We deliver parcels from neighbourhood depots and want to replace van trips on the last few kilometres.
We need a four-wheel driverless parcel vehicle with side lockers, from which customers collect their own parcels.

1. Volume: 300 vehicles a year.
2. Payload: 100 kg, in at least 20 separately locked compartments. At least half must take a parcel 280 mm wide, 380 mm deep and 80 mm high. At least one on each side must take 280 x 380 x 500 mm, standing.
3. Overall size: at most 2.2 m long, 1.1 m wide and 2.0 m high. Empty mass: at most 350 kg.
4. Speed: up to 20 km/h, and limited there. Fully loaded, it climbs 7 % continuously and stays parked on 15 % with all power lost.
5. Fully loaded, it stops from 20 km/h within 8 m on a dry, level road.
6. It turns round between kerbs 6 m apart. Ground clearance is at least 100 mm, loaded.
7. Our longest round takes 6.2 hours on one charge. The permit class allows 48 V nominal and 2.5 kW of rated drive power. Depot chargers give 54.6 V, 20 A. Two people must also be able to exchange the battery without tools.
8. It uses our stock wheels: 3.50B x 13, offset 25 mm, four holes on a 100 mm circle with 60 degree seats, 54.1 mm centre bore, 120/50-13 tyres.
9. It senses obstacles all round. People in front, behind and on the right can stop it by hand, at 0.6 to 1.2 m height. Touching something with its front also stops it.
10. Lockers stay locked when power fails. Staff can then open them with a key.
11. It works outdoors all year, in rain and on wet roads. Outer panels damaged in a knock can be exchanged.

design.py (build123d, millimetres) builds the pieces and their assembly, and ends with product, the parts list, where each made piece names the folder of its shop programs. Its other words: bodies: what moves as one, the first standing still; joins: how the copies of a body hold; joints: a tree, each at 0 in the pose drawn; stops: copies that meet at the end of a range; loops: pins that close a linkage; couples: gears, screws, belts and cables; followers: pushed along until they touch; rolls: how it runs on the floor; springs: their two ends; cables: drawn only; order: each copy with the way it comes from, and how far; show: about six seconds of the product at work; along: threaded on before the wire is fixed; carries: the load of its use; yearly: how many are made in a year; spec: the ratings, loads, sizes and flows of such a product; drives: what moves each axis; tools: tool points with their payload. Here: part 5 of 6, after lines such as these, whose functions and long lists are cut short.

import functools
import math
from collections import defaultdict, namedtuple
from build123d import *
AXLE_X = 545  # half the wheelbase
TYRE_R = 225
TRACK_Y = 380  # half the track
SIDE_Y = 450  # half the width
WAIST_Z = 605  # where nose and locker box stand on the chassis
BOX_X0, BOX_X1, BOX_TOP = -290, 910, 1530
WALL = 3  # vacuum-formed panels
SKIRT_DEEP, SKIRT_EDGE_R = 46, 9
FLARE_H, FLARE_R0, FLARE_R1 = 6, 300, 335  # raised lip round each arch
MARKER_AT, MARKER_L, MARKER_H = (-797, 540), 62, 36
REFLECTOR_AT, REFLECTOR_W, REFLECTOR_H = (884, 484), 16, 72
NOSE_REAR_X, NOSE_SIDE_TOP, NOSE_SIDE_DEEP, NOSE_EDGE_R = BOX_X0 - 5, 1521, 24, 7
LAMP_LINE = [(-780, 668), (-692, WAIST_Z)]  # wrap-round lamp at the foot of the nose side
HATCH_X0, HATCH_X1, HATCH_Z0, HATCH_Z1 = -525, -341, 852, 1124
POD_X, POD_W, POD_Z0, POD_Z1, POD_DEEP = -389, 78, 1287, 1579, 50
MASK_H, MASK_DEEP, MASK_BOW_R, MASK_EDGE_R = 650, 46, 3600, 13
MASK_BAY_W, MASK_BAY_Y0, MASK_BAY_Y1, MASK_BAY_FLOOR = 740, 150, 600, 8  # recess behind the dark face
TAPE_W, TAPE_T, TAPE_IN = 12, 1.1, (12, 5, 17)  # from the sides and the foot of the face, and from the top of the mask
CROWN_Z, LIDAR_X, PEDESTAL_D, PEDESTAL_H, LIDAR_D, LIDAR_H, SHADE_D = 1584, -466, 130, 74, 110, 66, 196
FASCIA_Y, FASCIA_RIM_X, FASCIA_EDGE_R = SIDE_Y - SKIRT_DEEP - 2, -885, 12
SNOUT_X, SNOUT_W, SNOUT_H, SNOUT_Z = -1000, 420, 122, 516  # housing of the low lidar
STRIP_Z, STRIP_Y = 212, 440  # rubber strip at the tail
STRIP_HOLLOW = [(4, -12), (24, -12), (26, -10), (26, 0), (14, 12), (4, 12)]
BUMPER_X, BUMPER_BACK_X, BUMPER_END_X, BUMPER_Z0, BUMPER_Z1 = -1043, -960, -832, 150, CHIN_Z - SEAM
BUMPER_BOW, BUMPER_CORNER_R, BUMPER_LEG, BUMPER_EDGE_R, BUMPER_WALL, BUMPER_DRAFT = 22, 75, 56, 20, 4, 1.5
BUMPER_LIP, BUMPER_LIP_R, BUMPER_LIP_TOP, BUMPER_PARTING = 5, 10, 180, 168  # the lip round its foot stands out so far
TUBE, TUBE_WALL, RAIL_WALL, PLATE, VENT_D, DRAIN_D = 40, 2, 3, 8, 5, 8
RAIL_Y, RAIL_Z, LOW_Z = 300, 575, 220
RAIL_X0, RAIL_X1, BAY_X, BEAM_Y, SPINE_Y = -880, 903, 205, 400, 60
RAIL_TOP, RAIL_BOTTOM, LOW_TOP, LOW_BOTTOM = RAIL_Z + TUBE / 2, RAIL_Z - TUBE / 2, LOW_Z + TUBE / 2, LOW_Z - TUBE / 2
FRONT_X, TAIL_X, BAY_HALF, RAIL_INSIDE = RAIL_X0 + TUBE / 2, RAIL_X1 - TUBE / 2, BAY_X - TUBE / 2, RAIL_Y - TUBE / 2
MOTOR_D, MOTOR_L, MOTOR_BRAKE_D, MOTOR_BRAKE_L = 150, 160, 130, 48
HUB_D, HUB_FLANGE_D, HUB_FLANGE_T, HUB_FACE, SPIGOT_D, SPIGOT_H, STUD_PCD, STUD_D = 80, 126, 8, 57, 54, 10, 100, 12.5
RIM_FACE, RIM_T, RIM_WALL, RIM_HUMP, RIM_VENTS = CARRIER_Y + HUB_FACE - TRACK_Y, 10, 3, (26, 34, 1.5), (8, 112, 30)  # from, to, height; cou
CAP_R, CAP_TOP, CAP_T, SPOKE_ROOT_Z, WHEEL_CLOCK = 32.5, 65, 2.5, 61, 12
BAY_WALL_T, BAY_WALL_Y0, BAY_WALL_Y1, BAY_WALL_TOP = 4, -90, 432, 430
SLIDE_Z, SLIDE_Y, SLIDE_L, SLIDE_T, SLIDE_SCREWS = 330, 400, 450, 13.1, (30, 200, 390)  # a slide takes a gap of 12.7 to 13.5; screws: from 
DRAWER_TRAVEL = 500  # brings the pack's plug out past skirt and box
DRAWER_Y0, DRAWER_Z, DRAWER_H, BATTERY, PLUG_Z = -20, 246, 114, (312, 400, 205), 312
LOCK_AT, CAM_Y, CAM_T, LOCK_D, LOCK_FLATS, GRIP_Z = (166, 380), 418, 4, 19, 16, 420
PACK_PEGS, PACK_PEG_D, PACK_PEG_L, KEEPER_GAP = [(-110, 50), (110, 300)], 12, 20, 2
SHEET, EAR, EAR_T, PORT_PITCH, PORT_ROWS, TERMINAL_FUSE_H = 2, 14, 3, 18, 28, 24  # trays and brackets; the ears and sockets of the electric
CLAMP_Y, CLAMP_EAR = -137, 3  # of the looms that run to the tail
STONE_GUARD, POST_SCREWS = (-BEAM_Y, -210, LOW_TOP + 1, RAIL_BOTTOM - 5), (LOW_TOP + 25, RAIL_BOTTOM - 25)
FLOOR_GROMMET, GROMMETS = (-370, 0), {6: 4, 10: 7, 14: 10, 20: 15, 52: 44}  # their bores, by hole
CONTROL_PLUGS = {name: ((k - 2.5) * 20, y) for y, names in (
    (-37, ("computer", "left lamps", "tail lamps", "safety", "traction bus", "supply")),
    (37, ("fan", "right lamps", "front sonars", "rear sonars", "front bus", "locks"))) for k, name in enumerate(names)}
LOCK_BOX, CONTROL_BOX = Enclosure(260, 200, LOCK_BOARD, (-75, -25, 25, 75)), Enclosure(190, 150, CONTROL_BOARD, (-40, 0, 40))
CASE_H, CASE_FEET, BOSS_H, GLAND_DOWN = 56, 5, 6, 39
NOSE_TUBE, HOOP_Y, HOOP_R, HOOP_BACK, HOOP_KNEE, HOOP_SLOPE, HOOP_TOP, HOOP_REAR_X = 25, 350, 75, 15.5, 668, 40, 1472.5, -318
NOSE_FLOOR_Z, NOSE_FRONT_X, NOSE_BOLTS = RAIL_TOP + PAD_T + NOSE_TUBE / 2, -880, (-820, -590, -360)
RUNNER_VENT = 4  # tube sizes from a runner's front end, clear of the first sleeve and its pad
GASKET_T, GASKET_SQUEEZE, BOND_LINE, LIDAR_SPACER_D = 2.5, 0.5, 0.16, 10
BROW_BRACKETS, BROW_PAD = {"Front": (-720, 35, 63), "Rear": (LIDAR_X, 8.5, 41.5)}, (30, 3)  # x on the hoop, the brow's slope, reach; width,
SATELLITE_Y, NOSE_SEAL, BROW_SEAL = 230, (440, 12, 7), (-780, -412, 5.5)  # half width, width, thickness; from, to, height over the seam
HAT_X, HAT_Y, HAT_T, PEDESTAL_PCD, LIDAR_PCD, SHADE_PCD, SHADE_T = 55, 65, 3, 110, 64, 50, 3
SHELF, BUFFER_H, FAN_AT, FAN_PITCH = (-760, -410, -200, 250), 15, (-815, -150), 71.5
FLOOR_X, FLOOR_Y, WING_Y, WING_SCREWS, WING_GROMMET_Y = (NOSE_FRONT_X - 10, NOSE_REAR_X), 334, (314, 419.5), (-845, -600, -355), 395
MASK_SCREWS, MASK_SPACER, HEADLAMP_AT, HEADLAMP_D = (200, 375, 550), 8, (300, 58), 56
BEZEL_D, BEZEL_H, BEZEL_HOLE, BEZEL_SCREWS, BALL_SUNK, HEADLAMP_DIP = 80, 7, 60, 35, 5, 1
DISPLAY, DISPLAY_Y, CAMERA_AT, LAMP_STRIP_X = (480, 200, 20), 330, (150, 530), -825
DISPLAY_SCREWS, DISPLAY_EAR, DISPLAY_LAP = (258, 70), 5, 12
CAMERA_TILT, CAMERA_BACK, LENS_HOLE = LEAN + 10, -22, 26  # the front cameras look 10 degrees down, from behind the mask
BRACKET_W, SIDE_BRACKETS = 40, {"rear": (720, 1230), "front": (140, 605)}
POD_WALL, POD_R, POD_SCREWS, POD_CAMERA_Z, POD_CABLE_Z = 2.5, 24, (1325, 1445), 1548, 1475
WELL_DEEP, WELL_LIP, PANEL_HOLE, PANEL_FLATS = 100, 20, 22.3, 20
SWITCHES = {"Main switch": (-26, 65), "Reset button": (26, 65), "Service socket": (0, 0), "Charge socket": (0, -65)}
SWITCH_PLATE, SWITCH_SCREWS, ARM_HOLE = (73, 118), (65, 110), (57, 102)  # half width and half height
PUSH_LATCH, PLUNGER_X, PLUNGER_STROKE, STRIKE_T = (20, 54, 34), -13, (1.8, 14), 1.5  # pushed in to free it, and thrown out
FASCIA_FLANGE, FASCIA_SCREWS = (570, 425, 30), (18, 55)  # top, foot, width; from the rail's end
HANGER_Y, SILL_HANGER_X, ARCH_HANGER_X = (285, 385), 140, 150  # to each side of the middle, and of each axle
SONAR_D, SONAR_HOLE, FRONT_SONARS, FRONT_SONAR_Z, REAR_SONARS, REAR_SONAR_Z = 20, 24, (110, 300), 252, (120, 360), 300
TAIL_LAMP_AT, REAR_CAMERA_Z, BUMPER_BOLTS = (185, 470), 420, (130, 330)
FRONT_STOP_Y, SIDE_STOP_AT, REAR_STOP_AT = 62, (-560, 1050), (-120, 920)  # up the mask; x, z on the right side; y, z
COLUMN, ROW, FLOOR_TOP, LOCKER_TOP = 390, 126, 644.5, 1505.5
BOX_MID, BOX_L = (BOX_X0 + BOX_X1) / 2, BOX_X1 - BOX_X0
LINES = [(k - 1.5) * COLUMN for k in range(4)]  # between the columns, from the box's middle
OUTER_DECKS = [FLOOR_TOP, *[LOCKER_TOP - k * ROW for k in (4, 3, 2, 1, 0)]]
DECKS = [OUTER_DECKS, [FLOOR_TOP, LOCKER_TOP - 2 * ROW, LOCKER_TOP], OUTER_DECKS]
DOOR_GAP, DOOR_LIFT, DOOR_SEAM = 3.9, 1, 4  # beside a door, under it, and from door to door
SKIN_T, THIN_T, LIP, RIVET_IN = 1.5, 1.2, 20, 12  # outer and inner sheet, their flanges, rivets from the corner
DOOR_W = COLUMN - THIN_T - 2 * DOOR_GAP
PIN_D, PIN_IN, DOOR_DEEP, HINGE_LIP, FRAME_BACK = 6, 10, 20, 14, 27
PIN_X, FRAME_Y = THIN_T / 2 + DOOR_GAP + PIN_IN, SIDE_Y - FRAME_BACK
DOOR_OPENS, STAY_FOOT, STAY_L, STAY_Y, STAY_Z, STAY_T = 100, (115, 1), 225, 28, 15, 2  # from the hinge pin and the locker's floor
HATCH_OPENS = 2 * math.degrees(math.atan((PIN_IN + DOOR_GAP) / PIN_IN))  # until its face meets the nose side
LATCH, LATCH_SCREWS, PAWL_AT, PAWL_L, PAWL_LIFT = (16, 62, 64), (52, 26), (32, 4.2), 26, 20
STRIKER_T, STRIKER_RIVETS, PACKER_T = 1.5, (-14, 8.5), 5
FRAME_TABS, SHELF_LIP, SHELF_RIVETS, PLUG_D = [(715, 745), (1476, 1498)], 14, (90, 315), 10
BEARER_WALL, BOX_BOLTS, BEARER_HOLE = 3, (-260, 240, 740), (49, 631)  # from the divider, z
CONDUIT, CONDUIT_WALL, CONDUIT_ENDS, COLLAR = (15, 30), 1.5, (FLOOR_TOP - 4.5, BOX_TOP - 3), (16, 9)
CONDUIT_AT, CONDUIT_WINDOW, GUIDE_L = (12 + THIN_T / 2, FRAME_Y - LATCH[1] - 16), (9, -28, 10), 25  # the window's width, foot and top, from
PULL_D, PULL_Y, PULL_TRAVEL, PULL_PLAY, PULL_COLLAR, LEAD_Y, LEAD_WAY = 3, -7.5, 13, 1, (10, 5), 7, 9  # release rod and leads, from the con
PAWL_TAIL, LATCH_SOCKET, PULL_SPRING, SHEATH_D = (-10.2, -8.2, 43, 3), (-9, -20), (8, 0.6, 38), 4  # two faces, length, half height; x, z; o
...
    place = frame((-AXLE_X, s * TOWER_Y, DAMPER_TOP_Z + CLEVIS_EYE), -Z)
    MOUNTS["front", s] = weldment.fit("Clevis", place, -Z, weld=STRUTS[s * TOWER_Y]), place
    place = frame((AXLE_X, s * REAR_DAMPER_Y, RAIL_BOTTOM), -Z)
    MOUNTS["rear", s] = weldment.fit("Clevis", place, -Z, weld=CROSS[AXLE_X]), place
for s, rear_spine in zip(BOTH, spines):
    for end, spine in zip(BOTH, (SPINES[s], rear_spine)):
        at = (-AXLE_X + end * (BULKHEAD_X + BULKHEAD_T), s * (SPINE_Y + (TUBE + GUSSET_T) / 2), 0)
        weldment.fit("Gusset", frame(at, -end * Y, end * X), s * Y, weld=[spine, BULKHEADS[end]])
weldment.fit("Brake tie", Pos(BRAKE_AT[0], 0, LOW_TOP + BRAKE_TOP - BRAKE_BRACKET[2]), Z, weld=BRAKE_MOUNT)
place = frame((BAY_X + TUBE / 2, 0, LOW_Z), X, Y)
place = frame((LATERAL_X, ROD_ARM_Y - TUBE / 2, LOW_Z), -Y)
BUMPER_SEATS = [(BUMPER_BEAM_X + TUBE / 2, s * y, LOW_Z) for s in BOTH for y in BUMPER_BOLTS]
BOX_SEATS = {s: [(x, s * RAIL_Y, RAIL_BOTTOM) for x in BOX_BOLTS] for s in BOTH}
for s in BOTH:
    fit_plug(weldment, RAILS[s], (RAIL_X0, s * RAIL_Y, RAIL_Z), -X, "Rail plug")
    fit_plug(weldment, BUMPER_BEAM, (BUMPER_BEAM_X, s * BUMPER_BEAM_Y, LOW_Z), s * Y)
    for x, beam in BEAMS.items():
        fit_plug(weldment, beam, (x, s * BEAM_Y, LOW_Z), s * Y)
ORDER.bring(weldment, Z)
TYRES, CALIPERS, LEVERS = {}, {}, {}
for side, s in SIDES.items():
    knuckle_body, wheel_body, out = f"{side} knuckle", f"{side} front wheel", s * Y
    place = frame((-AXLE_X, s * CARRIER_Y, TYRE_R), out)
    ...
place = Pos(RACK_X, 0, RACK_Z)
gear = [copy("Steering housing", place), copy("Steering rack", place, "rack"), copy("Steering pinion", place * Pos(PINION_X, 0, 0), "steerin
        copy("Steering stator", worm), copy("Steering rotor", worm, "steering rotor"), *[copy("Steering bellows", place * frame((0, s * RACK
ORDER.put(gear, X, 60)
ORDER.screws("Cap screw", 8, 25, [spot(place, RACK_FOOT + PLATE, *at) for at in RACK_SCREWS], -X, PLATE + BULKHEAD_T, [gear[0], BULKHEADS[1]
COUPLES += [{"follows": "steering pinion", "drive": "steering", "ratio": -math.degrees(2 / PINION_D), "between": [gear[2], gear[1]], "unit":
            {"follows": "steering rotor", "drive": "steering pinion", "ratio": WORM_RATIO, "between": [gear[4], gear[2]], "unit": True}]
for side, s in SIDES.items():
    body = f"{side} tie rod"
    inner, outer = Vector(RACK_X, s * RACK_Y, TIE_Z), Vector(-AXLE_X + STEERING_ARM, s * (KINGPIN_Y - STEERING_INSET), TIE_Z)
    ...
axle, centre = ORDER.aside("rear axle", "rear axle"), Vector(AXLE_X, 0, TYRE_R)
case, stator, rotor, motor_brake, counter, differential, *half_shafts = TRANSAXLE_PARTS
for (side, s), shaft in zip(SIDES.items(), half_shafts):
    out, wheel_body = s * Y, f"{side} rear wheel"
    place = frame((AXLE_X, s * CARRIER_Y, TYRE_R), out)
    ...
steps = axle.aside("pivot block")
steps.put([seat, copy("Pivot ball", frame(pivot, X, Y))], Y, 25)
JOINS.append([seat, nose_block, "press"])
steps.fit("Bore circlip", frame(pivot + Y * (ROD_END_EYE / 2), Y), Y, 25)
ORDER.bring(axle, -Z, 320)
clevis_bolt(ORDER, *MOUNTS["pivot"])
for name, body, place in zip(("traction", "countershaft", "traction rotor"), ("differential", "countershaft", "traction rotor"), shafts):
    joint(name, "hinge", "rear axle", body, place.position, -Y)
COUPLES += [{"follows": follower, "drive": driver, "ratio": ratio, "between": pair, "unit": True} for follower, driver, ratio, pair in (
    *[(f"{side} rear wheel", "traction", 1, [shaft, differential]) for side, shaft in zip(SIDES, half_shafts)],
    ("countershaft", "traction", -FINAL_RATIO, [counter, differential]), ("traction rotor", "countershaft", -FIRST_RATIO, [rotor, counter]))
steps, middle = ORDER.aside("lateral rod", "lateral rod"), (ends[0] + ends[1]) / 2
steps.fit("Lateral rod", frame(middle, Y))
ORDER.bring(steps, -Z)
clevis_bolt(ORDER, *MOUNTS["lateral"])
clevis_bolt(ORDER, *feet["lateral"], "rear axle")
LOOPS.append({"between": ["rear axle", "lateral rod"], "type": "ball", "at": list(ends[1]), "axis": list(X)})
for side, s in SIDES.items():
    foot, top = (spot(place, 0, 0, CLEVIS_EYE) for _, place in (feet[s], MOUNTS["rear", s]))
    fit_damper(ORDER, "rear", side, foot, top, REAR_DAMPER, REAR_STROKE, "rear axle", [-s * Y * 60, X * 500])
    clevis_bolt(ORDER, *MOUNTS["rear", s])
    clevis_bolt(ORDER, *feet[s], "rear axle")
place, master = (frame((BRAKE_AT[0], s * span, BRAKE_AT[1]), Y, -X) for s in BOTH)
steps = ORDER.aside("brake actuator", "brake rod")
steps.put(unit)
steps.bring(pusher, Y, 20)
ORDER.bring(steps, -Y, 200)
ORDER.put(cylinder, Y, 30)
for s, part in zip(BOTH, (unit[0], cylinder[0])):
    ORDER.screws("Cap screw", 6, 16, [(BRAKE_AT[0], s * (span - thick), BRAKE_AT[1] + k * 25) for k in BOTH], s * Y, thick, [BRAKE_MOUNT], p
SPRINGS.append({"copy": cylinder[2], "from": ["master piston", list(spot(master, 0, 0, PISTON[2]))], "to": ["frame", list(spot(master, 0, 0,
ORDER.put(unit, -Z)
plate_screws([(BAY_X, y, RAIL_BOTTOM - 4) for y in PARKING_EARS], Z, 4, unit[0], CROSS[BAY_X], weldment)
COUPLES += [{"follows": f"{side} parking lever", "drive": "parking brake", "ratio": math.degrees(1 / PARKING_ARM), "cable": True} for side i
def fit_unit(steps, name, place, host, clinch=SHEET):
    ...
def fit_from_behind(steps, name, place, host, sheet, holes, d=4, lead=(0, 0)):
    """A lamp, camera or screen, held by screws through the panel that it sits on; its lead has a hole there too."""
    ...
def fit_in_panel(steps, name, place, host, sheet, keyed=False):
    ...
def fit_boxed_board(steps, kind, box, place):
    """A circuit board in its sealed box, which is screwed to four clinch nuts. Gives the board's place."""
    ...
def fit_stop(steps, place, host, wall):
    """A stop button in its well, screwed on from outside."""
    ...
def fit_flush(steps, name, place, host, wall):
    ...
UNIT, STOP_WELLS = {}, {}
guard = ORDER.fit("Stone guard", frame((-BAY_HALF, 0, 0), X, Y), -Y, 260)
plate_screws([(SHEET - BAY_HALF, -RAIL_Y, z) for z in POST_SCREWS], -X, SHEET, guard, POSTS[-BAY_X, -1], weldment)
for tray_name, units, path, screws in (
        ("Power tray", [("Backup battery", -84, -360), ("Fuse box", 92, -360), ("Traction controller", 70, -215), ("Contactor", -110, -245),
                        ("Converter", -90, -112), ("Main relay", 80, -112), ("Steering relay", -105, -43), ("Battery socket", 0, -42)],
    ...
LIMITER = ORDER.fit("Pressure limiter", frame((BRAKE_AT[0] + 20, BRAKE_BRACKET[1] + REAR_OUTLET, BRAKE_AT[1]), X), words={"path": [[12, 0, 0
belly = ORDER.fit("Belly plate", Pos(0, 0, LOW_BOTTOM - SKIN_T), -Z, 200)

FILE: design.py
for x in (-BAY_X, BAY_X):
    plate_screws([(x, y, LOW_BOTTOM - SKIN_T) for y in (-250, -90, 90, 250)], Z, SKIN_T, belly, BEAMS[x], weldment)
for x in (BAY_X, AXLE_X):
    clamp = ORDER.fit("Loom clamp", Pos(x, CLAMP_Y, RAIL_BOTTOM), -Z, 30)
    plate_screws([(x, CLAMP_Y - 42, RAIL_BOTTOM - CLAMP_EAR)], Z, CLAMP_EAR, clamp, CROSS[x], weldment)

# The battery's drawer pulls out to the right once its two locks are turned; then the pack lifts off its pegs.
steps = ORDER.aside("drawer", "drawer")
drawer = steps.fit("Battery drawer", Pos(0, (DRAWER_Y0 + DRAWER_Y1) / 2, DRAWER_Z))
for at in PACK_PEGS:
    drill(drawer, (*at, DRAWER_Z), Z, PACK_PEG_D + 0.2, SHEET)
    steps.fit("Battery peg", Pos(*at, DRAWER_Z + SHEET), Z, 10, weld=drawer)
cover = steps.fit("Battery cover", frame((0, DRAWER_Y1, 0), Y, -X), Y, weld=drawer)
slides = {}
for s in BOTH:
    place = frame((s * (BAY_HALF - BAY_WALL_T), SLIDE_Y - SLIDE_L / 2, SLIDE_Z), -s * X, s * Z)
    slides[s] = [copy(f"{member} slide", place, body) for member, body in (("Outer", "frame"), ("Middle", "front slide" if s < 0 else "rear slide"), ("Inner", "drawer"))]
    steps.put(slides[s], s * X)
    steps.screws("Button screw", 4, 6, [(s * (DRAWER_X - SHEET), SLIDE_Y - y, SLIDE_Z) for y in SLIDE_SCREWS], s * X, SHEET, [drawer], slides[s][2])
locks = {s: frame((s * LOCK_AT[0], DRAWER_Y1 + SHEET, LOCK_AT[1]), Y, s * X) for s in BOTH}
LOCK_JOINTS = {-1: "front drawer lock", 1: "drawer lock"}
for s, lock in locks.items():
    lock_parts = [copy("Lock barrel", lock, "drawer"), copy("Lock plug", lock, LOCK_JOINTS[s])]
    steps.put(lock_parts, Y, 35)
    steps.fit("Lock ring", frame(spot(lock, 0, 0, -SHEET), -Y), -Y, 30)
    joint(LOCK_JOINTS[s], "hinge", "drawer", LOCK_JOINTS[s], lock.position, -s * Y, [0, 90], holds_by=lock_parts)  # the wafers that hold the plug are not drawn
steps.fit("Battery", Pos(0, 0, DRAWER_Z + SHEET), Z, 250, rests=drawer)
ORDER.bring(steps, Y, 520)
for s in BOTH:
    ORDER.screws("Button screw", 4, 8, [(s * BAY_HALF, SLIDE_Y - y, SLIDE_Z) for y in SLIDE_SCREWS], -s * X, BAY_WALL_T, [BAY_WALLS[s]], slides[s][0], after=s * X * 40 + Z * 130)
    cam = ORDER.fit("Lock cam", frame((s * LOCK_AT[0], CAM_Y, LOCK_AT[1]), Y, s * X), body=LOCK_JOINTS[s], words={"path": [[-40 * s, 0, 0], [0, 0, 250]]})
for name, holder, s, first in (("front slide", "frame", -1, {}), ("drawer", "front slide", -1, {}), ("rear slide", "frame", 1, {"front slide": DRAWER_TRAVEL / 2})):
    joint(name, "slide", holder, name, (s * (DRAWER_X + SLIDE_T / 2), SLIDE_Y - SLIDE_L / 2, SLIDE_Z), Y, [0, DRAWER_TRAVEL / 2],
          after={**dict.fromkeys(LOCK_JOINTS.values(), 90), **first}, holds_by=[cam, BAY_WALLS[1]])


# ================================================================ assembly: bumpers and lower panels
def bumper_front(y):
    radius, rim = ((SIDE_Y - BUMPER_LIP) ** 2 + BUMPER_BOW**2) / (2 * BUMPER_BOW), SONAR_HOLE / 2 + 2
    return BUMPER_X + BUMPER_LIP + radius - math.sqrt(radius**2 - (abs(y) - rim) ** 2) + (FRONT_SONAR_Z - BUMPER_PARTING - rim) * tan(BUMPER_DRAFT)


SONARS = {}
steps = ORDER.aside("bumper")
bumper = steps.fit("Front bumper", Pos(0, 0, BUMPER_PARTING))
nut = steps.rivet_nuts(8, [(BUMPER_BACK_X, y, z) for _, y, z in BUMPER_SEATS], -X, bumper)
for y in [s * y for s in BOTH for y in FRONT_SONARS]:
    SONARS["front", y] = fit_flush(steps, "Ultrasonic sensor", frame((bumper_front(y), y, FRONT_SONAR_Z), -X), bumper, BUMPER_WALL + 2)
    drill(bumper, (BUMPER_BACK_X + 1, y, FRONT_SONAR_Z), -X, 10, BUMPER_WALL + 4)
    steps.grommet(10, (BUMPER_BACK_X - 1, y, FRONT_SONAR_Z), X, BUMPER_WALL)  # closed round the leads with silicone, so that a knock raises the air's pressure
BUMPER_SWITCH = fit_flush(steps, "Bumper switch", frame((BUMPER_BACK_X - 0.85, 0, FRONT_SONAR_Z + 8), X), bumper, BUMPER_WALL + 2)
ORDER.bring(steps, -X, 200)
ORDER.screws("Cap screw", 8, 60, BUMPER_SEATS, -X, TUBE, [], nut)

steps = ORDER.aside("low lidar")
plate = steps.fit("Sensor plate", Pos(0, 0, RAIL_BOTTOM - WALL))
LOW_LIDAR = fit_from_behind(steps, "Low lidar", Pos(SNOUT_X + 54, 0, RAIL_BOTTOM - WALL) * Rot(180, 0, 0), plate, WALL, [(10, s * 35) for s in BOTH], lead=None)
ORDER.bring(steps, -X, 150)
plate_screws([(FRONT_X, s * 35, RAIL_BOTTOM - WALL) for s in BOTH], Z, WALL, plate, CROSS[FRONT_X], weldment)

steps, place = ORDER.aside("fascia"), frame((FASCIA_RIM_X, 0, 0), -X, -Y)
fascia = steps.fit("Fascia", place)
steps.fit("Sensor window", place * Pos(0, 0, FASCIA_RIM_X - SNOUT_X), -X, glue=fascia)
brackets = {s: steps.fit(name, Pos(0, s * (RAIL_Y + TUBE / 2), 0), X, 100, glue=fascia) for s, name in zip(BOTH, ("Fascia bracket", "Right fascia bracket"))}
ORDER.bring(steps, -X, 200)
for s in BOTH:
    plate_screws([(RAIL_X0 + x, s * (RAIL_Y + TUBE / 2 + SHEET), RAIL_Z) for x in FASCIA_SCREWS], -s * Y, SHEET, brackets[s], RAILS[s], weldment)

steps, place = ORDER.aside("rear panel"), frame((RAIL_X1 + SHEET, 0, 0), X, Y)
panel = steps.fit("Rear panel", place * Pos(0, 0, -SHEET))
TAIL_LAMPS = {s: fit_from_behind(steps, "Tail lamp", place * Pos(s * TAIL_LAMP_AT[0], TAIL_LAMP_AT[1]), panel, SHEET, [(-55, 0), (55, 0)]) for s in BOTH}
REAR_CAMERA = fit_flush(steps, "Rear camera", place * Pos(0, REAR_CAMERA_Z), panel, SHEET)
for y in [s * y for s in BOTH for y in REAR_SONARS]:
    SONARS["rear", y] = fit_flush(steps, "Ultrasonic sensor", place * Pos(y, REAR_SONAR_Z), panel, SHEET)
ORDER.bring(steps, X, 100)
for s in BOTH:
    plate_screws([spot(place, s * RAIL_Y, z, 0) for z in POST_SCREWS], -X, SHEET, panel, POSTS[TAIL_X, s], weldment)
strip, seats = ORDER.fit("Rear strip", Pos(RAIL_X1, 0, STRIP_Z), X), [(RAIL_X1 + STRIP_HOLLOW[0][0], y, STRIP_Z) for y in (-375, -125, 125, 375)]
for seat in seats:
    drill(strip, Vector(seat) + X * 27, -X, 11, 20)
plate_screws(seats, -X, STRIP_HOLLOW[0][0], strip, BEAMS[TAIL_X], weldment)

LINERS = {}
for s in BOTH:
    for x in (-AXLE_X, AXLE_X):
        LINERS[x, s] = ORDER.fit("Arch liner", outboard(s, x, 0, RAIL_BOTTOM), s * Y, 160)
        plate_screws([(x + k * 120, s * (RAIL_Y + 5), RAIL_BOTTOM - SKIN_T) for k in BOTH], Z, SKIN_T, LINERS[x, s], RAILS[s], weldment)


# ================================================================ assembly: doors and latches
LATCHES, STAYS = {}, {}


def fit_latch(steps, name, place, width, high, wall, sheet):
    """place: the hinge pin's, at one end of the door. The latch is plugged to the lead that hangs out of the conduit, pushed home and screwed on."""
    at = place * Pos(width - PIN_IN + DOOR_GAP, FRAME_BACK - PIN_IN, high / 2)
    across, hand = heading(place, X), round(heading(place, Z).Z)
    kind, pivot = "Latch" if hand > 0 else "Left latch", at * Pos(0, PAWL_AT[0], hand * PAWL_AT[1])  # in either hand the pawl lifts upward
    case, pawl = copy(f"{kind} case", at), copy(f"{kind} pawl", pivot, f"{name} pawl")
    seats = [spot(at, -LATCH[0], LATCH_SCREWS[0], s * LATCH_SCREWS[1]) for s in BOTH]
    steps.clinch_nuts(4, [seat + across * LATCH[0] for seat in seats], across, wall, sheet)
    steps.put([case, pawl], heading(place, (0, -1, 0)), 100)
    steps.screws("Button screw", 4, 20, seats, across, LATCH[0], [case], standard("Clinch nut", 4))
    joint(f"{name} latch", "hinge", "frame", f"{name} pawl", spot(pivot, -LATCH[0] / 2, 0, 0), -across * hand, [0, PAWL_LIFT])
    drive(f"{name} latch", [case, pawl], 0.15, 0.3, 200)  # only pulsed; on shutting, the striker's ramp lifts the pawl instead
    LATCHES[name] = case, pawl, at


def fit_stay(steps, name, place, deck, deck_z, sheet):
    """Its track is riveted to the locker's floor, behind the sill."""
    across, inward, pin = heading(place, (1, 0, 0)), heading(place, (0, 1, 0)), Vector(place.position.X, place.position.Y, deck_z)
    foot, slider, start = (pin + across * x + inward * y + Z * z for x, y, z in (
        (*STAY_FOOT, STAY_Z + STAY_T), (stay_slider(0), STAY_Y, STAY_Z + STAY_T), (stay_slider(DOOR_OPENS), STAY_Y, 0)))
    unit = [copy("Stay foot", along(foot, inward.cross(Z)), name), copy("Stay arm", along(foot, slider - foot), f"{name} stay"), copy("Stay track", along(start, across))]
    steps.put(unit, -inward, 80)
    STAYS[name] = *unit[:2], steps.fit("Stay buffer", along(start, across), Z, 15, press=unit[2])
    steps.rivets([start + across * x + Z * STAY_T for x in STAY_RIVETS], -Z, STAY_T + sheet, [unit[2], deck])
    LOOPS.append({"between": ["frame", f"{name} stay"], "type": "slot", "along": list(across), "at": list(slider), "axis": list(Z)})


def fit_conduit(steps, name, place, decks, shelves):
    """It is built aside with its release rod and its leads, and goes in before the latches."""
    (foot, top), group, axis = CONDUIT_ENDS, steps.aside(f"{name} conduit"), place * Pos(0, PULL_Y)
    tube = group.fit("Outer conduit" if decks is OUTER_DECKS else "Middle conduit", place, glue=shelves)
    guide = group.fit("Conduit bush", place * Pos(0, 0, top) * Rot(0, 180, 0), Z, 30, glue=tube)
    pull, seat = group.aside(name, name), foot + GUIDE_L
    wire = pull.fit("Release rod", axis)
    levers = [z + PAWL_AT[1] + PAWL_TAIL[3] + PULL_PLAY for z in latch_heights(decks)]
    collars = [pull.fit("Release collar", axis * Pos(0, 0, z), Z, top - z, crimp=wire) for z in (seat + PULL_SPRING[2], *levers, top - GUIDE_L - PULL_COLLAR[1])]
    group.bring(pull, -Z, top - foot)
    spring, sleeve = (group.fit(kind, axis * Pos(0, 0, seat), -Z, 70) for kind in ("Release spring", "Release stop"))
    group.fit("Conduit bush", place * Pos(0, 0, foot), -Z, 30, glue=tube)
    steps.bring(group, Z, BOX_TOP - WAIST_Z)
    joint(name, "slide", "frame", name, spot(axis, 0, 0, seat), -Z, [0, PULL_TRAVEL])
    stop(name, 0, collars[-1], guide)
    stop(name, PULL_TRAVEL, collars[0], sleeve)
    SPRINGS.append({"copy": spring, "from": ["frame", list(spot(axis, 0, 0, seat))], "to": [name, list(on(collars[0]))]})


def build_leaf(steps, name, kind, place, high):
    leaf, up = steps.aside(name, name), heading(place, (0, 0, 1))
    part = leaf.fit(kind, place)
    for z, way in ((0, -up), (high, up)):
        leaf.fit("Door bush", frame(spot(place, 0, 0, z), way), way, 10, press=part)
    return leaf, part


def fit_door(steps, name, size, place, high, seat, collar_z=None):
    (_, pawl, latch), (foot, arm, buffer), (leaf, part) = LATCHES[name], STAYS[name], build_leaf(steps, name, f"{size} door", place, high)
    across, inward, up = (heading(place, way) for way in (X, Y, Z))
    inside = -DOOR_GAP - THIN_T
    packer = leaf.fit("Striker packer", frame(spot(latch, inside - PACKER_T, 0, 0), across, inward), -across, 10)
    striker = leaf.fit("Striker", frame(spot(latch, inside - PACKER_T - STRIKER_T * (up.Z > 0), 0, 0), inward.cross(Z), inward), -across, 10)
    leaf.rivets([spot(latch, -DOOR_GAP, STRIKER_RIVETS[0], s * STRIKER_RIVETS[1]) for s in BOTH], -across, THIN_T + PACKER_T + STRIKER_T, [part, packer, striker])
    base, foam = copy(f"{size} seal base", place, name), copy(f"{size} seal", place, name)
    leaf.put([base, foam], inward, 40)
    collar = collar_z and leaf.fit("Pin collar", Pos(place.position.X, place.position.Y, collar_z), inward, 30, "frame")
    steps.bring(leaf, -inward, 70, aside={pawl: list(inward * 13)})
    JOINS.extend([other, part, "glue"] for other in (base, foot))
    joint(name, "hinge", "frame", name, spot(place, 0, 0, high / 2), -up, [0, DOOR_OPENS], after={f"{name} latch": PAWL_LIFT}, holds_by=[striker, pawl])
    joint(f"{name} stay", "hinge", name, f"{name} stay", on(foot), Z)
    stop(name, 0, foam, seat)
    stop(name, DOOR_OPENS, arm, buffer)
    return collar

def fit_hatch(steps, place, well, panel):
    at, (push, throw) = place * Pos(HATCH_W - PIN_IN + DOOR_GAP, FRAME_BACK - PIN_IN, HATCH_H / 2), PLUNGER_STROKE
    seats = [spot(at, -PUSH_LATCH[0], 30, s * 11) for s in BOTH]
    steps.clinch_nuts(4, [seat + X * PUSH_LATCH[0] for seat in seats], X, well, SKIN_T)
    holder, plunger = copy("Push latch", at), copy("Push plunger", at, "hatch plunger")
    steps.put([holder, plunger], -Y, 100)
    steps.screws("Button screw", 4, 25, seats, X, PUSH_LATCH[0], [holder], standard("Clinch nut", 4))
    leaf, part = build_leaf(steps, "hatch", "Hatch", place, HATCH_H)
    strike = leaf.fit("Push strike", at, Y, 25, glue=part)
    steps.bring(leaf, -Y, 70)
    joint("hatch", "hinge", "frame", "hatch", spot(place, 0, 0, HATCH_H / 2), -Z, [0, HATCH_OPENS], holds_by=[strike, plunger])
    joint("hatch plunger", "slide", "frame", "hatch plunger", spot(at, PLUNGER_X, 0, 0), -Y, [-push, throw], after={"hatch": 30})
    stop("hatch", 0, strike, plunger)
    stop("hatch", HATCH_OPENS, part, panel)


def fit_pin(steps, name, top, length, *plates, lift=10):
    for plate, z in plates:
        drill(plate, (top.X, top.Y, z + 0.5), -Z, PIN_D + 0.2, 3)
    return steps.fit(name, Pos(top), Z, length + lift)


# ================================================================ assembly: nose
steps = nose_frame = ORDER.aside("nose frame")
HOOPS = {-1: steps.fit("Nose hoop", Pos(0, -HOOP_Y, 0))}
bars = {(x, z): fit_tube(steps, name, (x, -NOSE_BAR_Y, z), Y, Y, HOOPS[-1], size=NOSE_TUBE)
        for name, z, xs in (("Floor bar", NOSE_FLOOR_Z, (NOSE_FRONT_X, HOOP_REAR_X)), ("Roof bar", HOOP_TOP, (LIDAR_X - HAT_X, LIDAR_X + HAT_X))) for x in xs}
floor_bars, roof_bars = list(bars.values())[:2], list(bars.values())[2:]
HOOPS[1] = steps.fit("Nose hoop", Pos(0, HOOP_Y, 0), Y, weld=bars.values())
runners = {s: fit_tube(steps, "Nose runner", (NOSE_FRONT_X + NOSE_TUBE / 2, s * RAIL_Y, NOSE_FLOOR_Z), X, -Z, floor_bars, size=NOSE_TUBE, vent=RUNNER_VENT) for s in BOTH}
bridge = steps.fit("Lidar bridge", Pos(LIDAR_X, 0, HAT_Z), Z, weld=roof_bars)
deck = NOSE_FLOOR_Z + NOSE_TUBE / 2
seats = {s: [(x, s * RAIL_Y, deck) for x in NOSE_BOLTS] for s in BOTH}
for s in BOTH:
    fit_sleeves(steps, "Nose sleeve", 8, seats[s], -Z, runners[s], NOSE_TUBE)
nuts = {s: ORDER.rivet_nuts(8, [(x, s * RAIL_Y, RAIL_TOP) for x in NOSE_BOLTS], -Z, RAILS[s]) for s in BOTH}
ORDER.put([copy("Body pad", Pos(x, s * RAIL_Y, RAIL_TOP)) for x in NOSE_BOLTS for s in BOTH], Z, 20)
ORDER.bring(steps, Z)
for s in BOTH:
    ORDER.screws("Cap screw", 8, 55, seats[s], -Z, NOSE_TUBE, [], nuts[s])

steps = ORDER.aside("computer shelf")
shelf_z = deck + SHEET + BUFFER_H
shelf = steps.fit("Computer shelf", Pos(0, 0, shelf_z))
UNIT["Computer"] = fit_unit(steps, "Computer", Pos(sum(SHELF[:2]) / 2, -90, shelf_z + SHEET), shelf)
for name, y in (("Router", 50), ("Safety controller", 150)):
    UNIT[name] = fit_unit(steps, name, Pos(SHELF[0] + 78, y, shelf_z + SHEET), shelf)
place = Pos(SHELF[1] - 100, 135, shelf_z + SHEET) * Rot(0, 180, 0)
steps.clinch_nuts(4, [spot(place, *at, 0) for at in corners_of(CONTROL_BOX, *CASE_EARS)], -Z, shelf, SHEET)
CONTROL_PLACE = fit_boxed_board(steps, "Control", CONTROL_BOX, place)
corners = [(x, y) for x in (SHELF[0] + 14, SHELF[1] - 14) for y in (SHELF[2] + 14, SHELF[3] - 14)]
buffers = [steps.fit("Shelf buffer", Pos(*at, deck + SHEET), -Z, 20) for at in corners]
floor = steps.fit("Nose floor", Pos(0, 0, deck), -Z)
for at, buffer in zip(corners, buffers):
    steps.screws("Button screw", 4, 6, [(*at, shelf_z + SHEET)], -Z, SHEET, [shelf], buffer)
    steps.screws("Button screw", 4, 6, [(*at, deck)], Z, SHEET, [floor], buffer)
FAN, outlet = (steps.fit(name, Pos(FAN_AT[0], s * FAN_AT[1], deck + SHEET), Z) for name, s in (("Fan", 1), ("Outlet filter", -1)))
for part, thick in ((FAN, 25), (outlet, 7)):
    steps.screws("Button screw", 4, thick + 5, [on(part, i * FAN_PITCH / 2, k * FAN_PITCH / 2, thick) for i in BOTH for k in BOTH], -Z, thick, [part], floor, clinch=SHEET)
laps = {s: [Vector(x, s * (FLOOR_Y + WING_Y[0]) / 2, WING_Z) for x in WING_SCREWS] for s in BOTH}
steps.clinch_nuts(4, laps[-1] + laps[1], -Z, floor, SHEET)
steps.grommet(52, (*FLOOR_GROMMET, deck + SHEET), Z, SHEET, floor)  # closed round the looms with sealing putty, as are the wings round the hoops
ORDER.bring(steps, None, path=[[0, 0, 30], [700, 0, 0]])
for x, bar in zip((NOSE_FRONT_X, HOOP_REAR_X), floor_bars):
    plate_screws([(x, y, deck + SHEET) for y in (-250, -80, 80, 250)], -Z, SHEET, floor, bar, nose_frame)
for side, s in SIDES.items():
    steps = ORDER.aside(f"{side} floor wing")
    wing = steps.fit(f"{side.capitalize()} floor wing", Pos())
    steps.fit("Wing seal", outboard(s, sum(FLOOR_X) / 2, WING_Y[1], WING_FOOT), s * Y, 20, glue=wing)
    steps.grommet(6, (MARKER_AT[0], s * WING_GROMMET_Y, WING_Z + SKIN_T), Z, SKIN_T, wing)
    ORDER.bring(steps, s * Y, 150)
    ORDER.screws("Button screw", 4, 6, [at + Z * SKIN_T for at in laps[s]], -Z, SKIN_T, [wing], standard("Clinch nut", 4))

# The mask carries the headlamps, a stop button, and the display and cameras behind the dark face. It and the display are screwed from inside the nose.
steps, ahead = ORDER.aside("mask"), heading(MASK_PLACE, (0, 0, 1))
mask, bay = steps.fit("Front mask", MASK_PLACE), MASK_PLACE * Pos(0, 0, MASK_BAY_FLOOR)
ears, posts = [(i * DISPLAY_SCREWS[0], DISPLAY_Y + k * DISPLAY_SCREWS[1]) for i in BOTH for k in BOTH], [(s * HOOP_Y, y) for s in BOTH for y in MASK_SCREWS]
bosses = {at: steps.fit("Mask spacer", frame(spot(bay, *at, -WALL), -ahead), -ahead, 20, glue=mask) for at in ears + posts}
FACE_DISPLAY = steps.fit("Face display", bay * Pos(0, DISPLAY_Y, -WALL - DISPLAY[2]), -ahead, 40)
steps.screws("Button screw", 5, 10, [on(bosses[at], z=MASK_SPACER + DISPLAY_EAR) for at in ears], ahead, DISPLAY_EAR, [FACE_DISPLAY], bosses[ears[0]])
STOP_WELLS["front"] = fit_stop(steps, MASK_PLACE * Pos(0, FRONT_STOP_Y, MASK_DEEP) * Rot(0, 0, 180), mask, WALL)
FRONT_CAMERAS, HEADLAMPS, dipped = {}, {}, Vector(-cos(HEADLAMP_DIP), 0, -sin(HEADLAMP_DIP))
for s in BOTH:
    eye = steps.aside(f"front camera {2 + s}")
    place = MASK_PLACE * Pos(s * CAMERA_AT[0], CAMERA_AT[1] + (MASK_BAY_FLOOR - CAMERA_BACK) * tan(CAMERA_TILT), CAMERA_BACK) * Rot(CAMERA_TILT, 0, 0)
    bracket = eye.fit("Camera bracket", place)
    FRONT_CAMERAS[s] = fit_from_behind(eye, "Front camera", place, bracket, SHEET, [(-10, -10), (10, 10)], 3)
    drill(mask, spot(bay, s * CAMERA_AT[0], CAMERA_AT[1], 0), -ahead, LENS_HOLE, WALL)
    steps.bring(eye, -ahead, 60)
    JOINS.append([bracket, mask, "glue"])
    bow = math.degrees(math.asin(s * HEADLAMP_AT[0] / MASK_BOW_R))
    place = MASK_PLACE * Pos(0, HEADLAMP_AT[1], MASK_DEEP - MASK_BOW_R) * Rot(0, bow, 0) * Pos(0, 0, MASK_BOW_R)
    bezel, HEADLAMPS[s], out = copy("Headlamp bezel", place), copy("Headlamp", frame(spot(place, 0, 0, -BALL_SUNK), dipped, -Y)), heading(place, Z)
    steps.put([bezel, HEADLAMPS[s]], out)
    steps.screws("Button screw", 3, 8, [spot(place, 0, k * BEZEL_SCREWS, -WALL) for k in BOTH], out, WALL, [mask], bezel)
steps.fit("Mask seal", MASK_PLACE, -ahead, 30, glue=mask)
ORDER.bring(steps, ahead)
for s in BOTH:
    seats = [on(bosses[-s * HOOP_Y, y], z=MASK_SPACER + NOSE_TUBE) for y in MASK_SCREWS]
    ORDER.screws("Button screw", 5, 30, seats, ahead, NOSE_TUBE, [HOOPS[s]], bosses[posts[0]], after=-ahead * 35 - s * Y * 120)
tape = ORDER.fit("Face tape", MASK_PLACE, ahead, glue=mask)
ORDER.fit("Dark face", MASK_PLACE * Pos(0, 0, TAPE_T), ahead, glue=tape)

# Four brackets hold the brow to the hoops. The lidar's pedestal stands on steel spacers that pass through the brow.
SATELLITES = {s: ORDER.fit("Satellite antenna", Pos(LIDAR_X - HAT_X, s * SATELLITE_Y, HAT_Z), Z, glue=roof_bars[0]) for s in BOTH}
steps, screws = ORDER.aside("brow"), []
brow = steps.fit("Brow", Pos())
for end, (x, slope, reach) in BROW_BRACKETS.items():
    for s in BOTH:
        up, seat = Vector(-sin(slope), 0, cos(slope)), Vector(x, s * NOSE_BAR_Y, min(HOOP_TOP, HOOP_BEND.Z + (x - HOOP_BEND.X) * tan(HOOP_SLOPE)))
        place, padded = frame(seat + Y * (s * NOSE_TUBE), (s * Y).cross(up), s * Y), steps.aside(f"{end.lower()} brow bracket {2 + s}")
        bracket = padded.fit(f"{end} brow bracket", place)
        padded.clinch_nuts(5, [place.position], s * Y, bracket, SHEET)
        padded.fit("Brow pad", place * Pos(0, reach), up, 10, glue=[bracket, brow])
        steps.bring(padded, -up)
        screws.append((seat, s))
ORDER.bring(steps, Z, 350)
for seat, s in screws:
    ORDER.screws("Button screw", 5, 30, [seat], s * Y, NOSE_TUBE, [HOOPS[s]], standard("Clinch nut", 5), after=-Z * 150)
ORDER.grommet(20, (LIDAR_X, 0, CROWN_Z), Z, WALL + HAT_T, bridge, brow)
gasket, under = ORDER.fit("Lidar gasket", Pos(LIDAR_X, 0, CROWN_Z), Z, 20), WALL + HAT_T + GASKET_T - GASKET_SQUEEZE
place, bolts = Pos(LIDAR_X, 0, CROWN_Z + GASKET_T - GASKET_SQUEEZE), [polar(PEDESTAL_PCD / 2, turn) for turn in (60, 120, 240, 300)]
for at in bolts:
    for part in (brow, gasket):
        drill(part, spot(place, *at, 1), -Z, LIDAR_SPACER_D + 0.2, under)
ORDER.put([copy("Lidar spacer", place * Pos(*at, HAT_T - under)) for at in bolts], Z, 20)
steps = ORDER.aside("lidar")
pedestal = steps.fit("Lidar pedestal", place)
LIDAR = steps.fit("Lidar", place * Pos(0, 0, PEDESTAL_H), Z)
steps.screws("Button screw", 5, 16, [spot(place, *polar(LIDAR_PCD / 2, turn), PEDESTAL_H - 10) for turn in range(0, 360, 120)], Z, 10, [pedestal], LIDAR)
shade = steps.fit("Lidar shade", place * Pos(0, 0, PEDESTAL_H + LIDAR_H), Z)
steps.screws("Button screw", 4, 10, [spot(place, *polar(SHADE_PCD / 2, turn), PEDESTAL_H + LIDAR_H + SHADE_T) for turn in range(0, 360, 120)], -Z, SHADE_T, [shade], LIDAR)
ORDER.bring(steps, Z)
ORDER.screws("Button screw", 6, 20, [spot(place, *at, -under) for at in bolts], Z, under, [bridge], pedestal, blind=True, after=-Z * 150)
place = Pos(LIDAR_X, 0, HAT_Z - NOSE_TUBE) * Rot(180, 0, 0)
UNIT["Inertial unit"] = ORDER.fit("Inertial unit", place, -Z)
for s, bar in zip(BOTH, roof_bars):
    plate_screws([spot(place, s * HAT_X, 0, EAR_T)], Z, EAR_T, UNIT["Inertial unit"], bar, nose_frame, after=-Z * 100)

# The right nose side comes off with four screws from outside; through it the computer, the filters, the display and the screws of mask, brow and left side are reached.
PODS, LAMP_STRIPS = {}, {}
for side, s in SIDES.items():
    steps, out = ORDER.aside(f"{side} nose side"), s * Y
    rim = Plane.XZ.offset(-s * (SIDE_Y - NOSE_SIDE_DEEP)).location
    panel = steps.fit(f"{side.capitalize()} nose side", rim)
    steps.fit(f"{side.capitalize()} brow seal", rim, Z, 20, glue=panel)
    back = steps.fit("Lamp back", rim * Pos(0, 0, s * (SKIN_T / 2 + BOND_LINE)), -out, glue=panel)
    at = Vector(LAMP_STRIP_X, s * (SIDE_Y - NOSE_SIDE_DEEP - BOND_LINE), (WAIST_Z + LAMP_LINE[0][1]) / 2)
    LAMP_STRIPS[s] = steps.fit("Lamp strip", frame(at, out), out, glue=back)
    drill(back, at, -out, 10, SKIN_T)
    steps.fit(f"{side.capitalize()} lamp lens", rim, out, glue=back)

    pod, place = steps.aside(f"{side} pod"), frame((POD_X, s * SIDE_Y, 0), out, -s * X)
    plate = pod.fit("Pod plate", place)
    eye = fit_from_behind(pod, "Side camera", place * Pos(0, POD_CAMERA_Z, SHEET), plate, SHEET, [(-10, -10), (10, 10)], 3, None)
    PODS[s] = eye, pod.fit("Antenna", place * Pos(0, sum(POD_SCREWS) / 2, SHEET), out, glue=plate)
    steps.bring(pod, out)
    steps.screws("Button screw", 5, 10, [spot(place, 0, z, -WALL) for z in POD_SCREWS], out, WALL, [panel], plate, clinch=SHEET)
    steps.grommet(14, spot(place, -10 * s, POD_CABLE_Z, SHEET), out, WALL + SHEET, panel, plate)
    steps.fit("Pod cover", place * Pos(0, 0, SHEET), out, glue=plate)

    if s < 0:  # the hatch, with the main switch and the charging socket behind it
        hinge = Pos(HATCH_X0 + PIN_IN, PIN_IN - SIDE_Y, HATCH_Z0)
        low = HATCH_Z0 - DOOR_LIFT - SKIN_T
        place = frame(((HATCH_X0 + HATCH_X1) / 2, WALL + WELL_DEEP - SIDE_Y, low + WELL_H / 2), -Y)
        well = steps.fit("Hatch well", place, Y, glue=panel)
        switches = steps.aside("switch plate")
        plate = switches.fit("Switch plate", place * Pos(0, 0, SKIN_T))
        MAIN_SWITCH, RESET_BUTTON, SERVICE_SOCKET, CHARGE_SOCKET = (fit_in_panel(switches, name, place * Pos(*at, 2 * SKIN_T), plate, SKIN_T, name == "Main switch")
                                                                    for name, at in SWITCHES.items())
        steps.bring(switches, out, 160)
        steps.screws("Button screw", 4, 6, [spot(place, i * SWITCH_SCREWS[0], k * SWITCH_SCREWS[1], 2 * SKIN_T) for i in BOTH for k in BOTH], Y, SKIN_T, [plate], well, clinch=SKIN_T)
        fit_hatch(steps, hinge, well, panel)
        pin = fit_pin(steps, "Hatch pin", spot(hinge, 0, 0, low + WELL_H - HATCH_Z0), HATCH_PIN, (well, low + SKIN_T), (well, low + WELL_H))
        steps.fit("Pin clip", frame(on(pin, z=PIN_OUT - HATCH_PIN), -Z), -Z, 10, clamp=pin)
    else:
        STOP_WELLS["side"] = fit_stop(steps, frame((SIDE_STOP_AT[0], SIDE_Y, SIDE_STOP_AT[1]), out, -X), panel, WALL)

    brackets = []
    for end, heights in SIDE_BRACKETS.items():
        for high in heights:
            way, post = (X, Vector(HOOP_REAR_X, s * HOOP_Y, high)) if end == "rear" else (ahead, spot(MASK_PLACE, -s * HOOP_Y, high, -HOOP_BACK))
            place, seat = frame(post - way * (NOSE_TUBE + SHEET) / 2, way.cross(out), way), post - way * (NOSE_TUBE / 2 + SHEET)
            if s < 0:
                brackets.append((steps.fit("Side bracket", place, -out, glue=panel), seat, way))
            else:
                bracket, outside = ORDER.fit("Side bracket", place, out, 120), spot(place, -0.6 * BRACKET_W, SIDE_Y - HOOP_Y, 0)
                ORDER.clinch_nuts(5, [outside - out * WALL], -out, bracket, SHEET)
                plate_screws([seat], way, SHEET, bracket, HOOPS[s], nose_frame, after=-out * 120)
                brackets.append(outside)
    ORDER.bring(steps, out, 200)
    if s < 0:
        for bracket, seat, way in brackets:
            plate_screws([seat], way, SHEET, bracket, HOOPS[s], nose_frame, after=-out * 120)
    else:
        ORDER.screws("Button screw", 5, 10, brackets, -out, WALL, [panel], standard("Clinch nut", 5))


# ================================================================ assembly: locker box, riveted aside; its right side is the left one turned round
# Its laps, corners and the gaps round the shelves' tongues, the conduits and the stop's well are sealed with polyurethane.
box, BOX_PLACE, SCREEN_LEAD_X = ORDER.aside("box"), Pos(BOX_MID, 0, 0), BOX_MID + LINES[-1] + 5.5
floor = box.fit("Box floor", BOX_PLACE * frame((0, 0, FLOOR_TOP), -Z))
under, nuts, bearers = FLOOR_TOP - SKIN_T, {}, {}
for s in BOTH:
    bearer = bearers[s] = box.fit("Bearer", along((BOX_X0 + 6, s * RAIL_Y, under - TUBE / 2), X), -Z)
    box.rivets([spot(BOX_PLACE, line + k * COLUMN / 4, s * RAIL_Y, FLOOR_TOP) for line in LINES[:3] for k in (1, 3)], -Z, SKIN_T + BEARER_WALL, [floor, bearer])
    nuts[s] = box.rivet_nuts(10, [(x, s * RAIL_Y, under - TUBE) for x in BOX_BOLTS], Z, bearer)
for y in (40, REAR_STOP_AT[0]):
    box.grommet(6, (SCREEN_LEAD_X, y, FLOOR_TOP), Z, SKIN_T, floor)
LOCK_BOX_PLACE = BOX_PLACE * Pos(LOCK_BOX_X, 0, under)
box.clinch_nuts(4, [spot(LOCK_BOX_PLACE, *at, 0) for at in corners_of(LOCK_BOX, *CASE_EARS)], Z, floor, SKIN_T)
spine = box.fit("Box spine", BOX_PLACE, Z)
middles = [line + COLUMN / 2 for line in LINES[:3]]
box.rivets([spot(BOX_PLACE, x, RIVET_IN - THIN_T / 2, FLOOR_TOP + THIN_T) for x in middles], -Z, THIN_T + SKIN_T, [spine, floor])
roof_rivets, pins, COLUMNS = [([spot(BOX_PLACE, x, THIN_T / 2 - RIVET_IN, BOX_TOP) for x in middles], spine)], [], []
for side, s in SIDES.items():
    base = BOX_PLACE * Rot(0, 0, 90 + 90 * s)
    out, across, walls = s * Y, heading(base, (1, 0, 0)), []
    feet = [line + (RIVET_IN - THIN_T / 2) * (1 if line < LINES[-1] else -1) for line in LINES]
    for line, foot in zip(LINES, feet):
        walls.append(box.fit("Divider" if line < LINES[-1] else "End divider" if s > 0 else "Rear divider", base * Pos(line, 0, 0), out, 480))
        box.rivets([spot(base, foot, -y, FLOOR_TOP + THIN_T) for y in DIVIDER_RIVETS], -Z, THIN_T + SKIN_T, [walls[-1], floor])
        roof_rivets.append(([spot(base, foot, -y, BOX_TOP) for y in DIVIDER_RIVETS], walls[-1]))
    doors, shelves = [], {}
    for k, decks in enumerate(DECKS):
        for row, (low, top) in enumerate(zip(decks, decks[1:]), 1):
            name, high = f"{side} door {'ABC'[k]}{row}", top - low - DOOR_SEAM
            place = base * Pos(from_hinge(k, PIN_X), PIN_IN - SIDE_Y, low + DOOR_LIFT) * (Pos() if k else Pos(0, 0, high) * Rot(0, 180, 0))
            doors.append((name, next(size for size, h in DOOR_SIZES.items() if h == high), place, high, k, top))
            if row == 1:
                fit_stay(box, name, place, floor, low, SKIN_T)
            else:  # each shelf gets its stay on the bench
                steps = box.aside(f"{name} shelf")
                shelves[k, low] = steps.fit("Shelf" if k else "End shelf", base * Pos(LINES[k], 0, low))
                fit_stay(steps, name, place, shelves[k, low], low, THIN_T)
                box.bring(steps, out, 480)
    for k, wall in enumerate(walls):
        for deck in OUTER_DECKS[1:-1]:
            behind, before = shelves.get((k, deck)), shelves.get((k - 1, deck))
            if behind or before:
                start = LINES[k] + THIN_T * (1.5 if behind else 0.5)
                stack = [part for part in (behind, wall, before) if part]
                box.rivets([spot(base, start, -y, deck - RIVET_IN) for y in SHELF_RIVETS], -across, THIN_T * len(stack), stack)
    for k, decks in enumerate(DECKS):
        column, riser = [door for door in doors if door[4] == k], base * Pos(from_hinge(k, COLUMN - CONDUIT_AT[0]), -CONDUIT_AT[1], 0)
        fit_conduit(box, f"{side} release rod {'ABC'[k]}", riser, decks, [shelves[k, deck] for deck in decks[1:-1]])
        for name, _, place, high, *_ in column:
            fit_latch(box, name, place, DOOR_W, high, walls[k + 1 if k else 0], THIN_T)
        passage = spot(base, from_hinge(k, COLUMN - BEARER_HOLE[0]), -RAIL_Y, BEARER_HOLE[1])
        for way in (out, -out):
            box.grommet(14, passage + way * (TUBE / 2), way, BEARER_WALL, bearers[s])
        COLUMNS.append((s, k, [door[0] for door in column], riser, passage))
    face = box.fit("Face frame", base, out, glue=[floor, *shelves.values()])
    for wall, foot in zip(walls, feet):
        box.rivets([spot(base, foot, -FRAME_Y - SKIN_T, sum(tab) / 2) for tab in FRAME_TABS], -out, SKIN_T + THIN_T, [face, wall])
    collars = {k: fit_door(box, name, size, place, high, face, top == LOCKER_TOP and top + DOOR_LIFT - DOOR_SEAM - 3.1) for name, size, place, high, k, top in doors}
    for k, decks in enumerate(DECKS):
        plates = [(floor, FLOOR_TOP), (face, LOCKER_TOP), *[(shelves[k, deck], deck) for deck in decks[1:-1]]]
        pins.append((spot(base, from_hinge(k, PIN_X), PIN_IN - SIDE_Y, LOCKER_TOP), plates, collars[k]))
roof = box.fit("Box roof", BOX_PLACE * frame((0, 0, BOX_TOP), -Z), Z)
for seats, part in roof_rivets:
    box.rivets(seats, -Z, SKIN_T + THIN_T, [roof, part])
for top, plates, collar in pins:  # to change a door, its pin is drawn out through the roof, once the collar inside the open top door is slackened
    drill(roof, (top.X, top.Y, BOX_TOP + 0.5), -Z, PLUG_D, SKIN_T + 1)
    JOINS.append([collar, fit_pin(box, "Locker pin", top, LOCKER_PIN, *plates, lift=40), "clamp"])
    box.fit("Roof plug", Pos(top.X, top.Y, BOX_TOP), Z, 10)
for name, x, inward in (("Front wall", BOX_X0, X), ("Rear wall", BOX_X1, -X)):
    steps = box.aside(name.lower())
    wall = steps.fit(name, frame((x, 0, 0), inward, Z.cross(inward)))
    if x == BOX_X1:
        screen_seats = [Vector(x, i * SCREEN_SCREWS[0], SCREEN_Z + k * SCREEN_SCREWS[1]) for i in BOTH for k in BOTH]
        steps.clinch_nuts(4, screen_seats, inward, wall, SKIN_T)
    box.bring(steps, -inward)
    JOINS.extend([wall, part, "glue"] for part in (floor, roof))
    for z, part in ((WAIST_Z + RIVET_IN, floor), (BOX_TOP - RIVET_IN - 2, roof)):
        box.rivets([(x, y, z) for y in (-400, -140, 140, 400)], inward, 2 * SKIN_T, [wall, part])
    if x == BOX_X0:
        box.fit("Nose seal", frame((x, 0, 0), -X, -Y), -X, 20, glue=wall)
TOUCH_SCREEN = box.fit("Touch screen", frame((BOX_X1, 0, SCREEN_Z), X, Y), X, 40)
drill(wall, on(TOUCH_SCREEN, 40), -X, 20, SKIN_T)  # its plug passes here
box.screws("Button screw", 4, 20, [seat + X * SCREEN[2] for seat in screen_seats], -X, SCREEN[2], [TOUCH_SCREEN], standard("Clinch nut", 4))
STOP_WELLS["rear"] = fit_stop(box, frame((BOX_X1, *REAR_STOP_AT), X, Y), wall, SKIN_T)
RELEASE_LOCKS = {}
for side, s in SIDES.items():  # half a turn of a handle draws the three rods of its side down, and their collars push the twelve release levers
    name, place = f"{side} release", frame((BOX_X1, s * RELEASE_AT[0], RELEASE_AT[1]), X, -s * Y)
    drill(floor, spot(place, 0, 0, -2 * SKIN_T), X, RELEASE_HOLE, SKIN_T)
    unit = RELEASE_LOCKS[s], _ = [copy("Release lock", place), copy("Release handle", place, name)]
    box.put(unit, X, 50)
    box.fit("Panel nut", frame(spot(place, 0, 0, -2 * SKIN_T), -X), -X, 45)
    joint(name, "hinge", "frame", name, place.position, -s * X, [0, 180], holds_by=unit, after={f"{door} latch": PAWL_LIFT for door in LATCHES if door.startswith(side)})
    COUPLES += [{"follows": f"{name} rod {column}", "drive": name, "ratio": PULL_TRAVEL / 180, "cable": True} for column in "ABC"]

# The lock board lies in a sealed box under the floor, whose lid comes off from below.
LOCK_PLACE = fit_boxed_board(box, "Lock", LOCK_BOX, LOCK_BOX_PLACE)
ORDER.put([copy("Body pad", Pos(x, s * RAIL_Y, RAIL_TOP)) for x in BOX_BOLTS for s in BOTH], Z, 20)
ORDER.bring(box, None, path=[[0, 0, 40], [1300, 0, 0]])
for s in BOTH:
    ORDER.screws("Cap screw", 10, 70, BOX_SEATS[s], Z, TUBE, [], nuts[s])


# ================================================================ assembly: skirts; each comes off with six screws from below, the left one for the fuses
MARKERS = {}

for side, s in SIDES.items():
    steps, face = ORDER.aside(f"{side} skirt"), s * (SIDE_Y - FLARE_H - 0.04)
    skirt = steps.fit(f"{side.capitalize()} skirt", Plane.XZ.offset(-s * (SIDE_Y - SKIRT_DEEP)).location)
    MARKERS[s] = steps.fit("Side marker", frame((MARKER_AT[0], face, MARKER_AT[1]), s * Y), s * Y, glue=skirt)
    drill(skirt, (MARKER_AT[0], face + s, MARKER_AT[1]), -s * Y, 6, WALL + 2)
    steps.fit("Reflector", frame((REFLECTOR_AT[0], face, REFLECTOR_AT[1]), s * Y), s * Y, glue=skirt)
    low = {k * SILL_HANGER_X: steps.fit("Skirt hanger", outboard(s, k * SILL_HANGER_X, 0, LOW_BOTTOM) * Rot(0, 180, 0), -s * Y, glue=skirt) for k in BOTH}
    high = {(x, k * ARCH_HANGER_X): steps.fit("Arch hanger", outboard(s, x + k * ARCH_HANGER_X, 0, RAIL_BOTTOM - SKIN_T), -s * Y, glue=skirt) for x in (-AXLE_X, AXLE_X) for k in BOTH}
    ORDER.bring(steps, s * Y, 200)
    for x, hanger in low.items():
        plate_screws([(x, s * RAIL_Y, LOW_BOTTOM - SHEET)], Z, SHEET, hanger, SILLS[s * RAIL_Y], weldment)
    for (x, aside), hanger in high.items():
        seat = Vector(x + aside, s * (RAIL_Y + 5), RAIL_BOTTOM - SKIN_T - SHEET)
        drill(LINERS[x, s], seat, Z, CLEAR[5], SHEET + SKIN_T + 0.5)
        plate_screws([seat], Z, SHEET + SKIN_T, hanger, RAILS[s], weldment)


# ================================================================ assembly: wheels
for end, x in (("front", -AXLE_X), ("rear", AXLE_X)):
    for side, s in SIDES.items():
        body, out = f"{side} {end} wheel", s * Y
        place = frame((x, s * TRACK_Y, TYRE_R), out)
        rim, TYRES[body] = copy("Rim", place, body), copy("Tyre", place, body)
        ORDER.put([rim, TYRES[body]], out, 160)
        ORDER.put([copy("Wheel nut", place * Pos(*polar(STUD_PCD / 2, turn), RIM_FACE + RIM_T - NUT_CONE_H), body) for turn in range(45, 360, 90)], out, 30)
        steps, place = ORDER.aside(f"{body} trim", body), place * Rot(0, 0, WHEEL_CLOCK)
        dish = steps.fit("Wheel dish", place, snap=rim)
        steps.fit("Wheel cover", place, out, 20, glue=dish)
        ORDER.bring(steps, out, 40)


# ================================================================ cables, brake lines and parking cables
LIVE, LEAD, HOSE = "#e8731a plastic", "black rubber", "#2a2a2c plastic"


def cable(d, finish, *points):
    """Straight from point to point, with round corners; (body, point) lies on a moving body."""
    route = [(p[0], Vector(p[1])) if isinstance(tuple(p)[0], str) else ("frame", Vector(p)) for p in points]
    legs = [b[1] - a[1] for a, b in zip(route, route[1:])]
    room = [leg.length * (0.95 if k in (0, len(legs) - 1) else 0.48) for k, leg in enumerate(legs)]
    through = [(*route[0], legs[0])]
    for k, (body, corner) in enumerate(route[1:-1]):
        a, b = legs[k].normalized(), legs[k + 1].normalized()
        back = min(room[k], room[k + 1], max(5 * d * tan(a.get_angle(b) / 2), 5))
        through += [(body, corner - a * back, a), (body, corner + b * back, b)]
    through.append((*route[-1], legs[-1]))
    CABLES.append({"d": d, "finish": finish, "through": [[body, list(at), list(way.normalized())] for body, at, way in through]})


def port(unit, k):
    return on(UNIT[unit], *port_at(UNIT[unit].rpartition("-")[0], k))


def fused(name):
    return port("Fuse box", FUSED.index(name))


def guarded(name):
    return port("Safety controller", GUARDED.index(name))


def out_of_box(place, box, at, gland, run):
    """From a plug of the board at place, out through a gland and so far beyond the box's side."""
    s, high = math.copysign(1, at[1]), GLAND_DOWN - CASE_FEET - WALL - BOSS_H
    return [spot(place, *at, BOARD_T), spot(place, *at, high), *[spot(place, gland, s * (box.width / 2 + out), high) for out in (-22, run)]]


def plug(name):
    """Two leads share each gland of the control box."""
    at = CONTROL_PLUGS[name]
    gland = min(CONTROL_BOX.glands, key=lambda x: abs(x - at[0]))
    return out_of_box(CONTROL_PLACE, CONTROL_BOX, at, gland + math.copysign(3, at[0] - gland), 48)


def level(point, z):
    return Vector(point.X, point.Y, z)


def hop(d, finish, start, z, *rest):
    """Up from a socket, or from the end of a list of points, to the height z, by way of these (x, y), and down into the last point."""
    start, (*corners, end) = start if isinstance(start, list) else [start], rest
    cable(d, finish, *start, level(start[-1], z), *[(*c, z) for c in corners], level(end, z), end)


def from_behind(part, deep, aside=(0, 0), run=45):
    """The last two points of a lead that enters the back of a lamp or sensor."""
    return [on(part, *aside, -deep - run), on(part, *aside, -deep)]


# 48 V, and the 12 V that is made from it
hop(10, LIVE, port("Battery socket", 0), 420, fused("battery plus"))
hop(10, LEAD, port("Battery socket", 1), 405, fused("battery minus"))
hop(4, LEAD, port("Battery socket", 2), 370, port("Traction controller", 5))
hop(10, LIVE, fused("contactor"), 400, port("Contactor", 0))
hop(10, LIVE, port("Contactor", 1), 365, port("second contactor", 0))
hop(10, LIVE, port("second contactor", 1), 380, port("Traction controller", 0))
hop(10, LEAD, fused("controller minus"), 365, port("Traction controller", 1))
hop(8, LIVE, fused("main relay"), 440, port("Main relay", 0))
hop(8, LIVE, port("Main relay", 1), 350, port("Converter", 0))
hop(12, LEAD, port("Converter", 1), 455, fused("converter"))
hop(12, LEAD, on(TERMINAL_FUSE, z=TERMINAL_FUSE_H), 430, port("Main relay", 2))
hop(12, LEAD, port("Main relay", 3), 390, fused("backup plus"))
hop(10, LEAD, port("Backup battery", 1), 405, fused("backup minus"))
hop(5, LEAD, port("Contactor", 3), 345, port("second contactor", 2))
hop(4, LEAD, port("second contactor", 3), 345, port("Steering relay", 2))
start, terminal = port("Traction controller", 3), on(stator, 0, -MOTOR_D / 2 - 16, MOTOR_END + 80)
cable(14, LIVE, start, level(start, 400), (270, start.Y, 400), (270, start.Y, 505), ("rear axle", level(terminal, 505)), ("rear axle", terminal))

# Each of the three small controllers has a fuse and a lead of its own, through the bulkheads' windows; their bus comes to the service brake first.
hop(10, LEAD, fused("steering"), 410, port("Steering relay", 0))
for d, start, y, end in ((10, port("Steering relay", 1), -55, port("steering", 0)), (7, fused("parking"), -70, port("parking", 0)), (10, fused("brake"), -85, port("brake", 2))):
    hop(d, LEAD, start, 475, (-170, max(start.Y, y - 100)), (-300, y), (-650, y), end)
hop(5, LEAD, port("brake", 4), 335, port("parking", 2))
hop(5, LEAD, port("parking", 1), 335, port("steering", 1))
motor = on(gear[3], 0, -40, 100)
hop(9, LEAD, port("steering", 4), 435, motor)
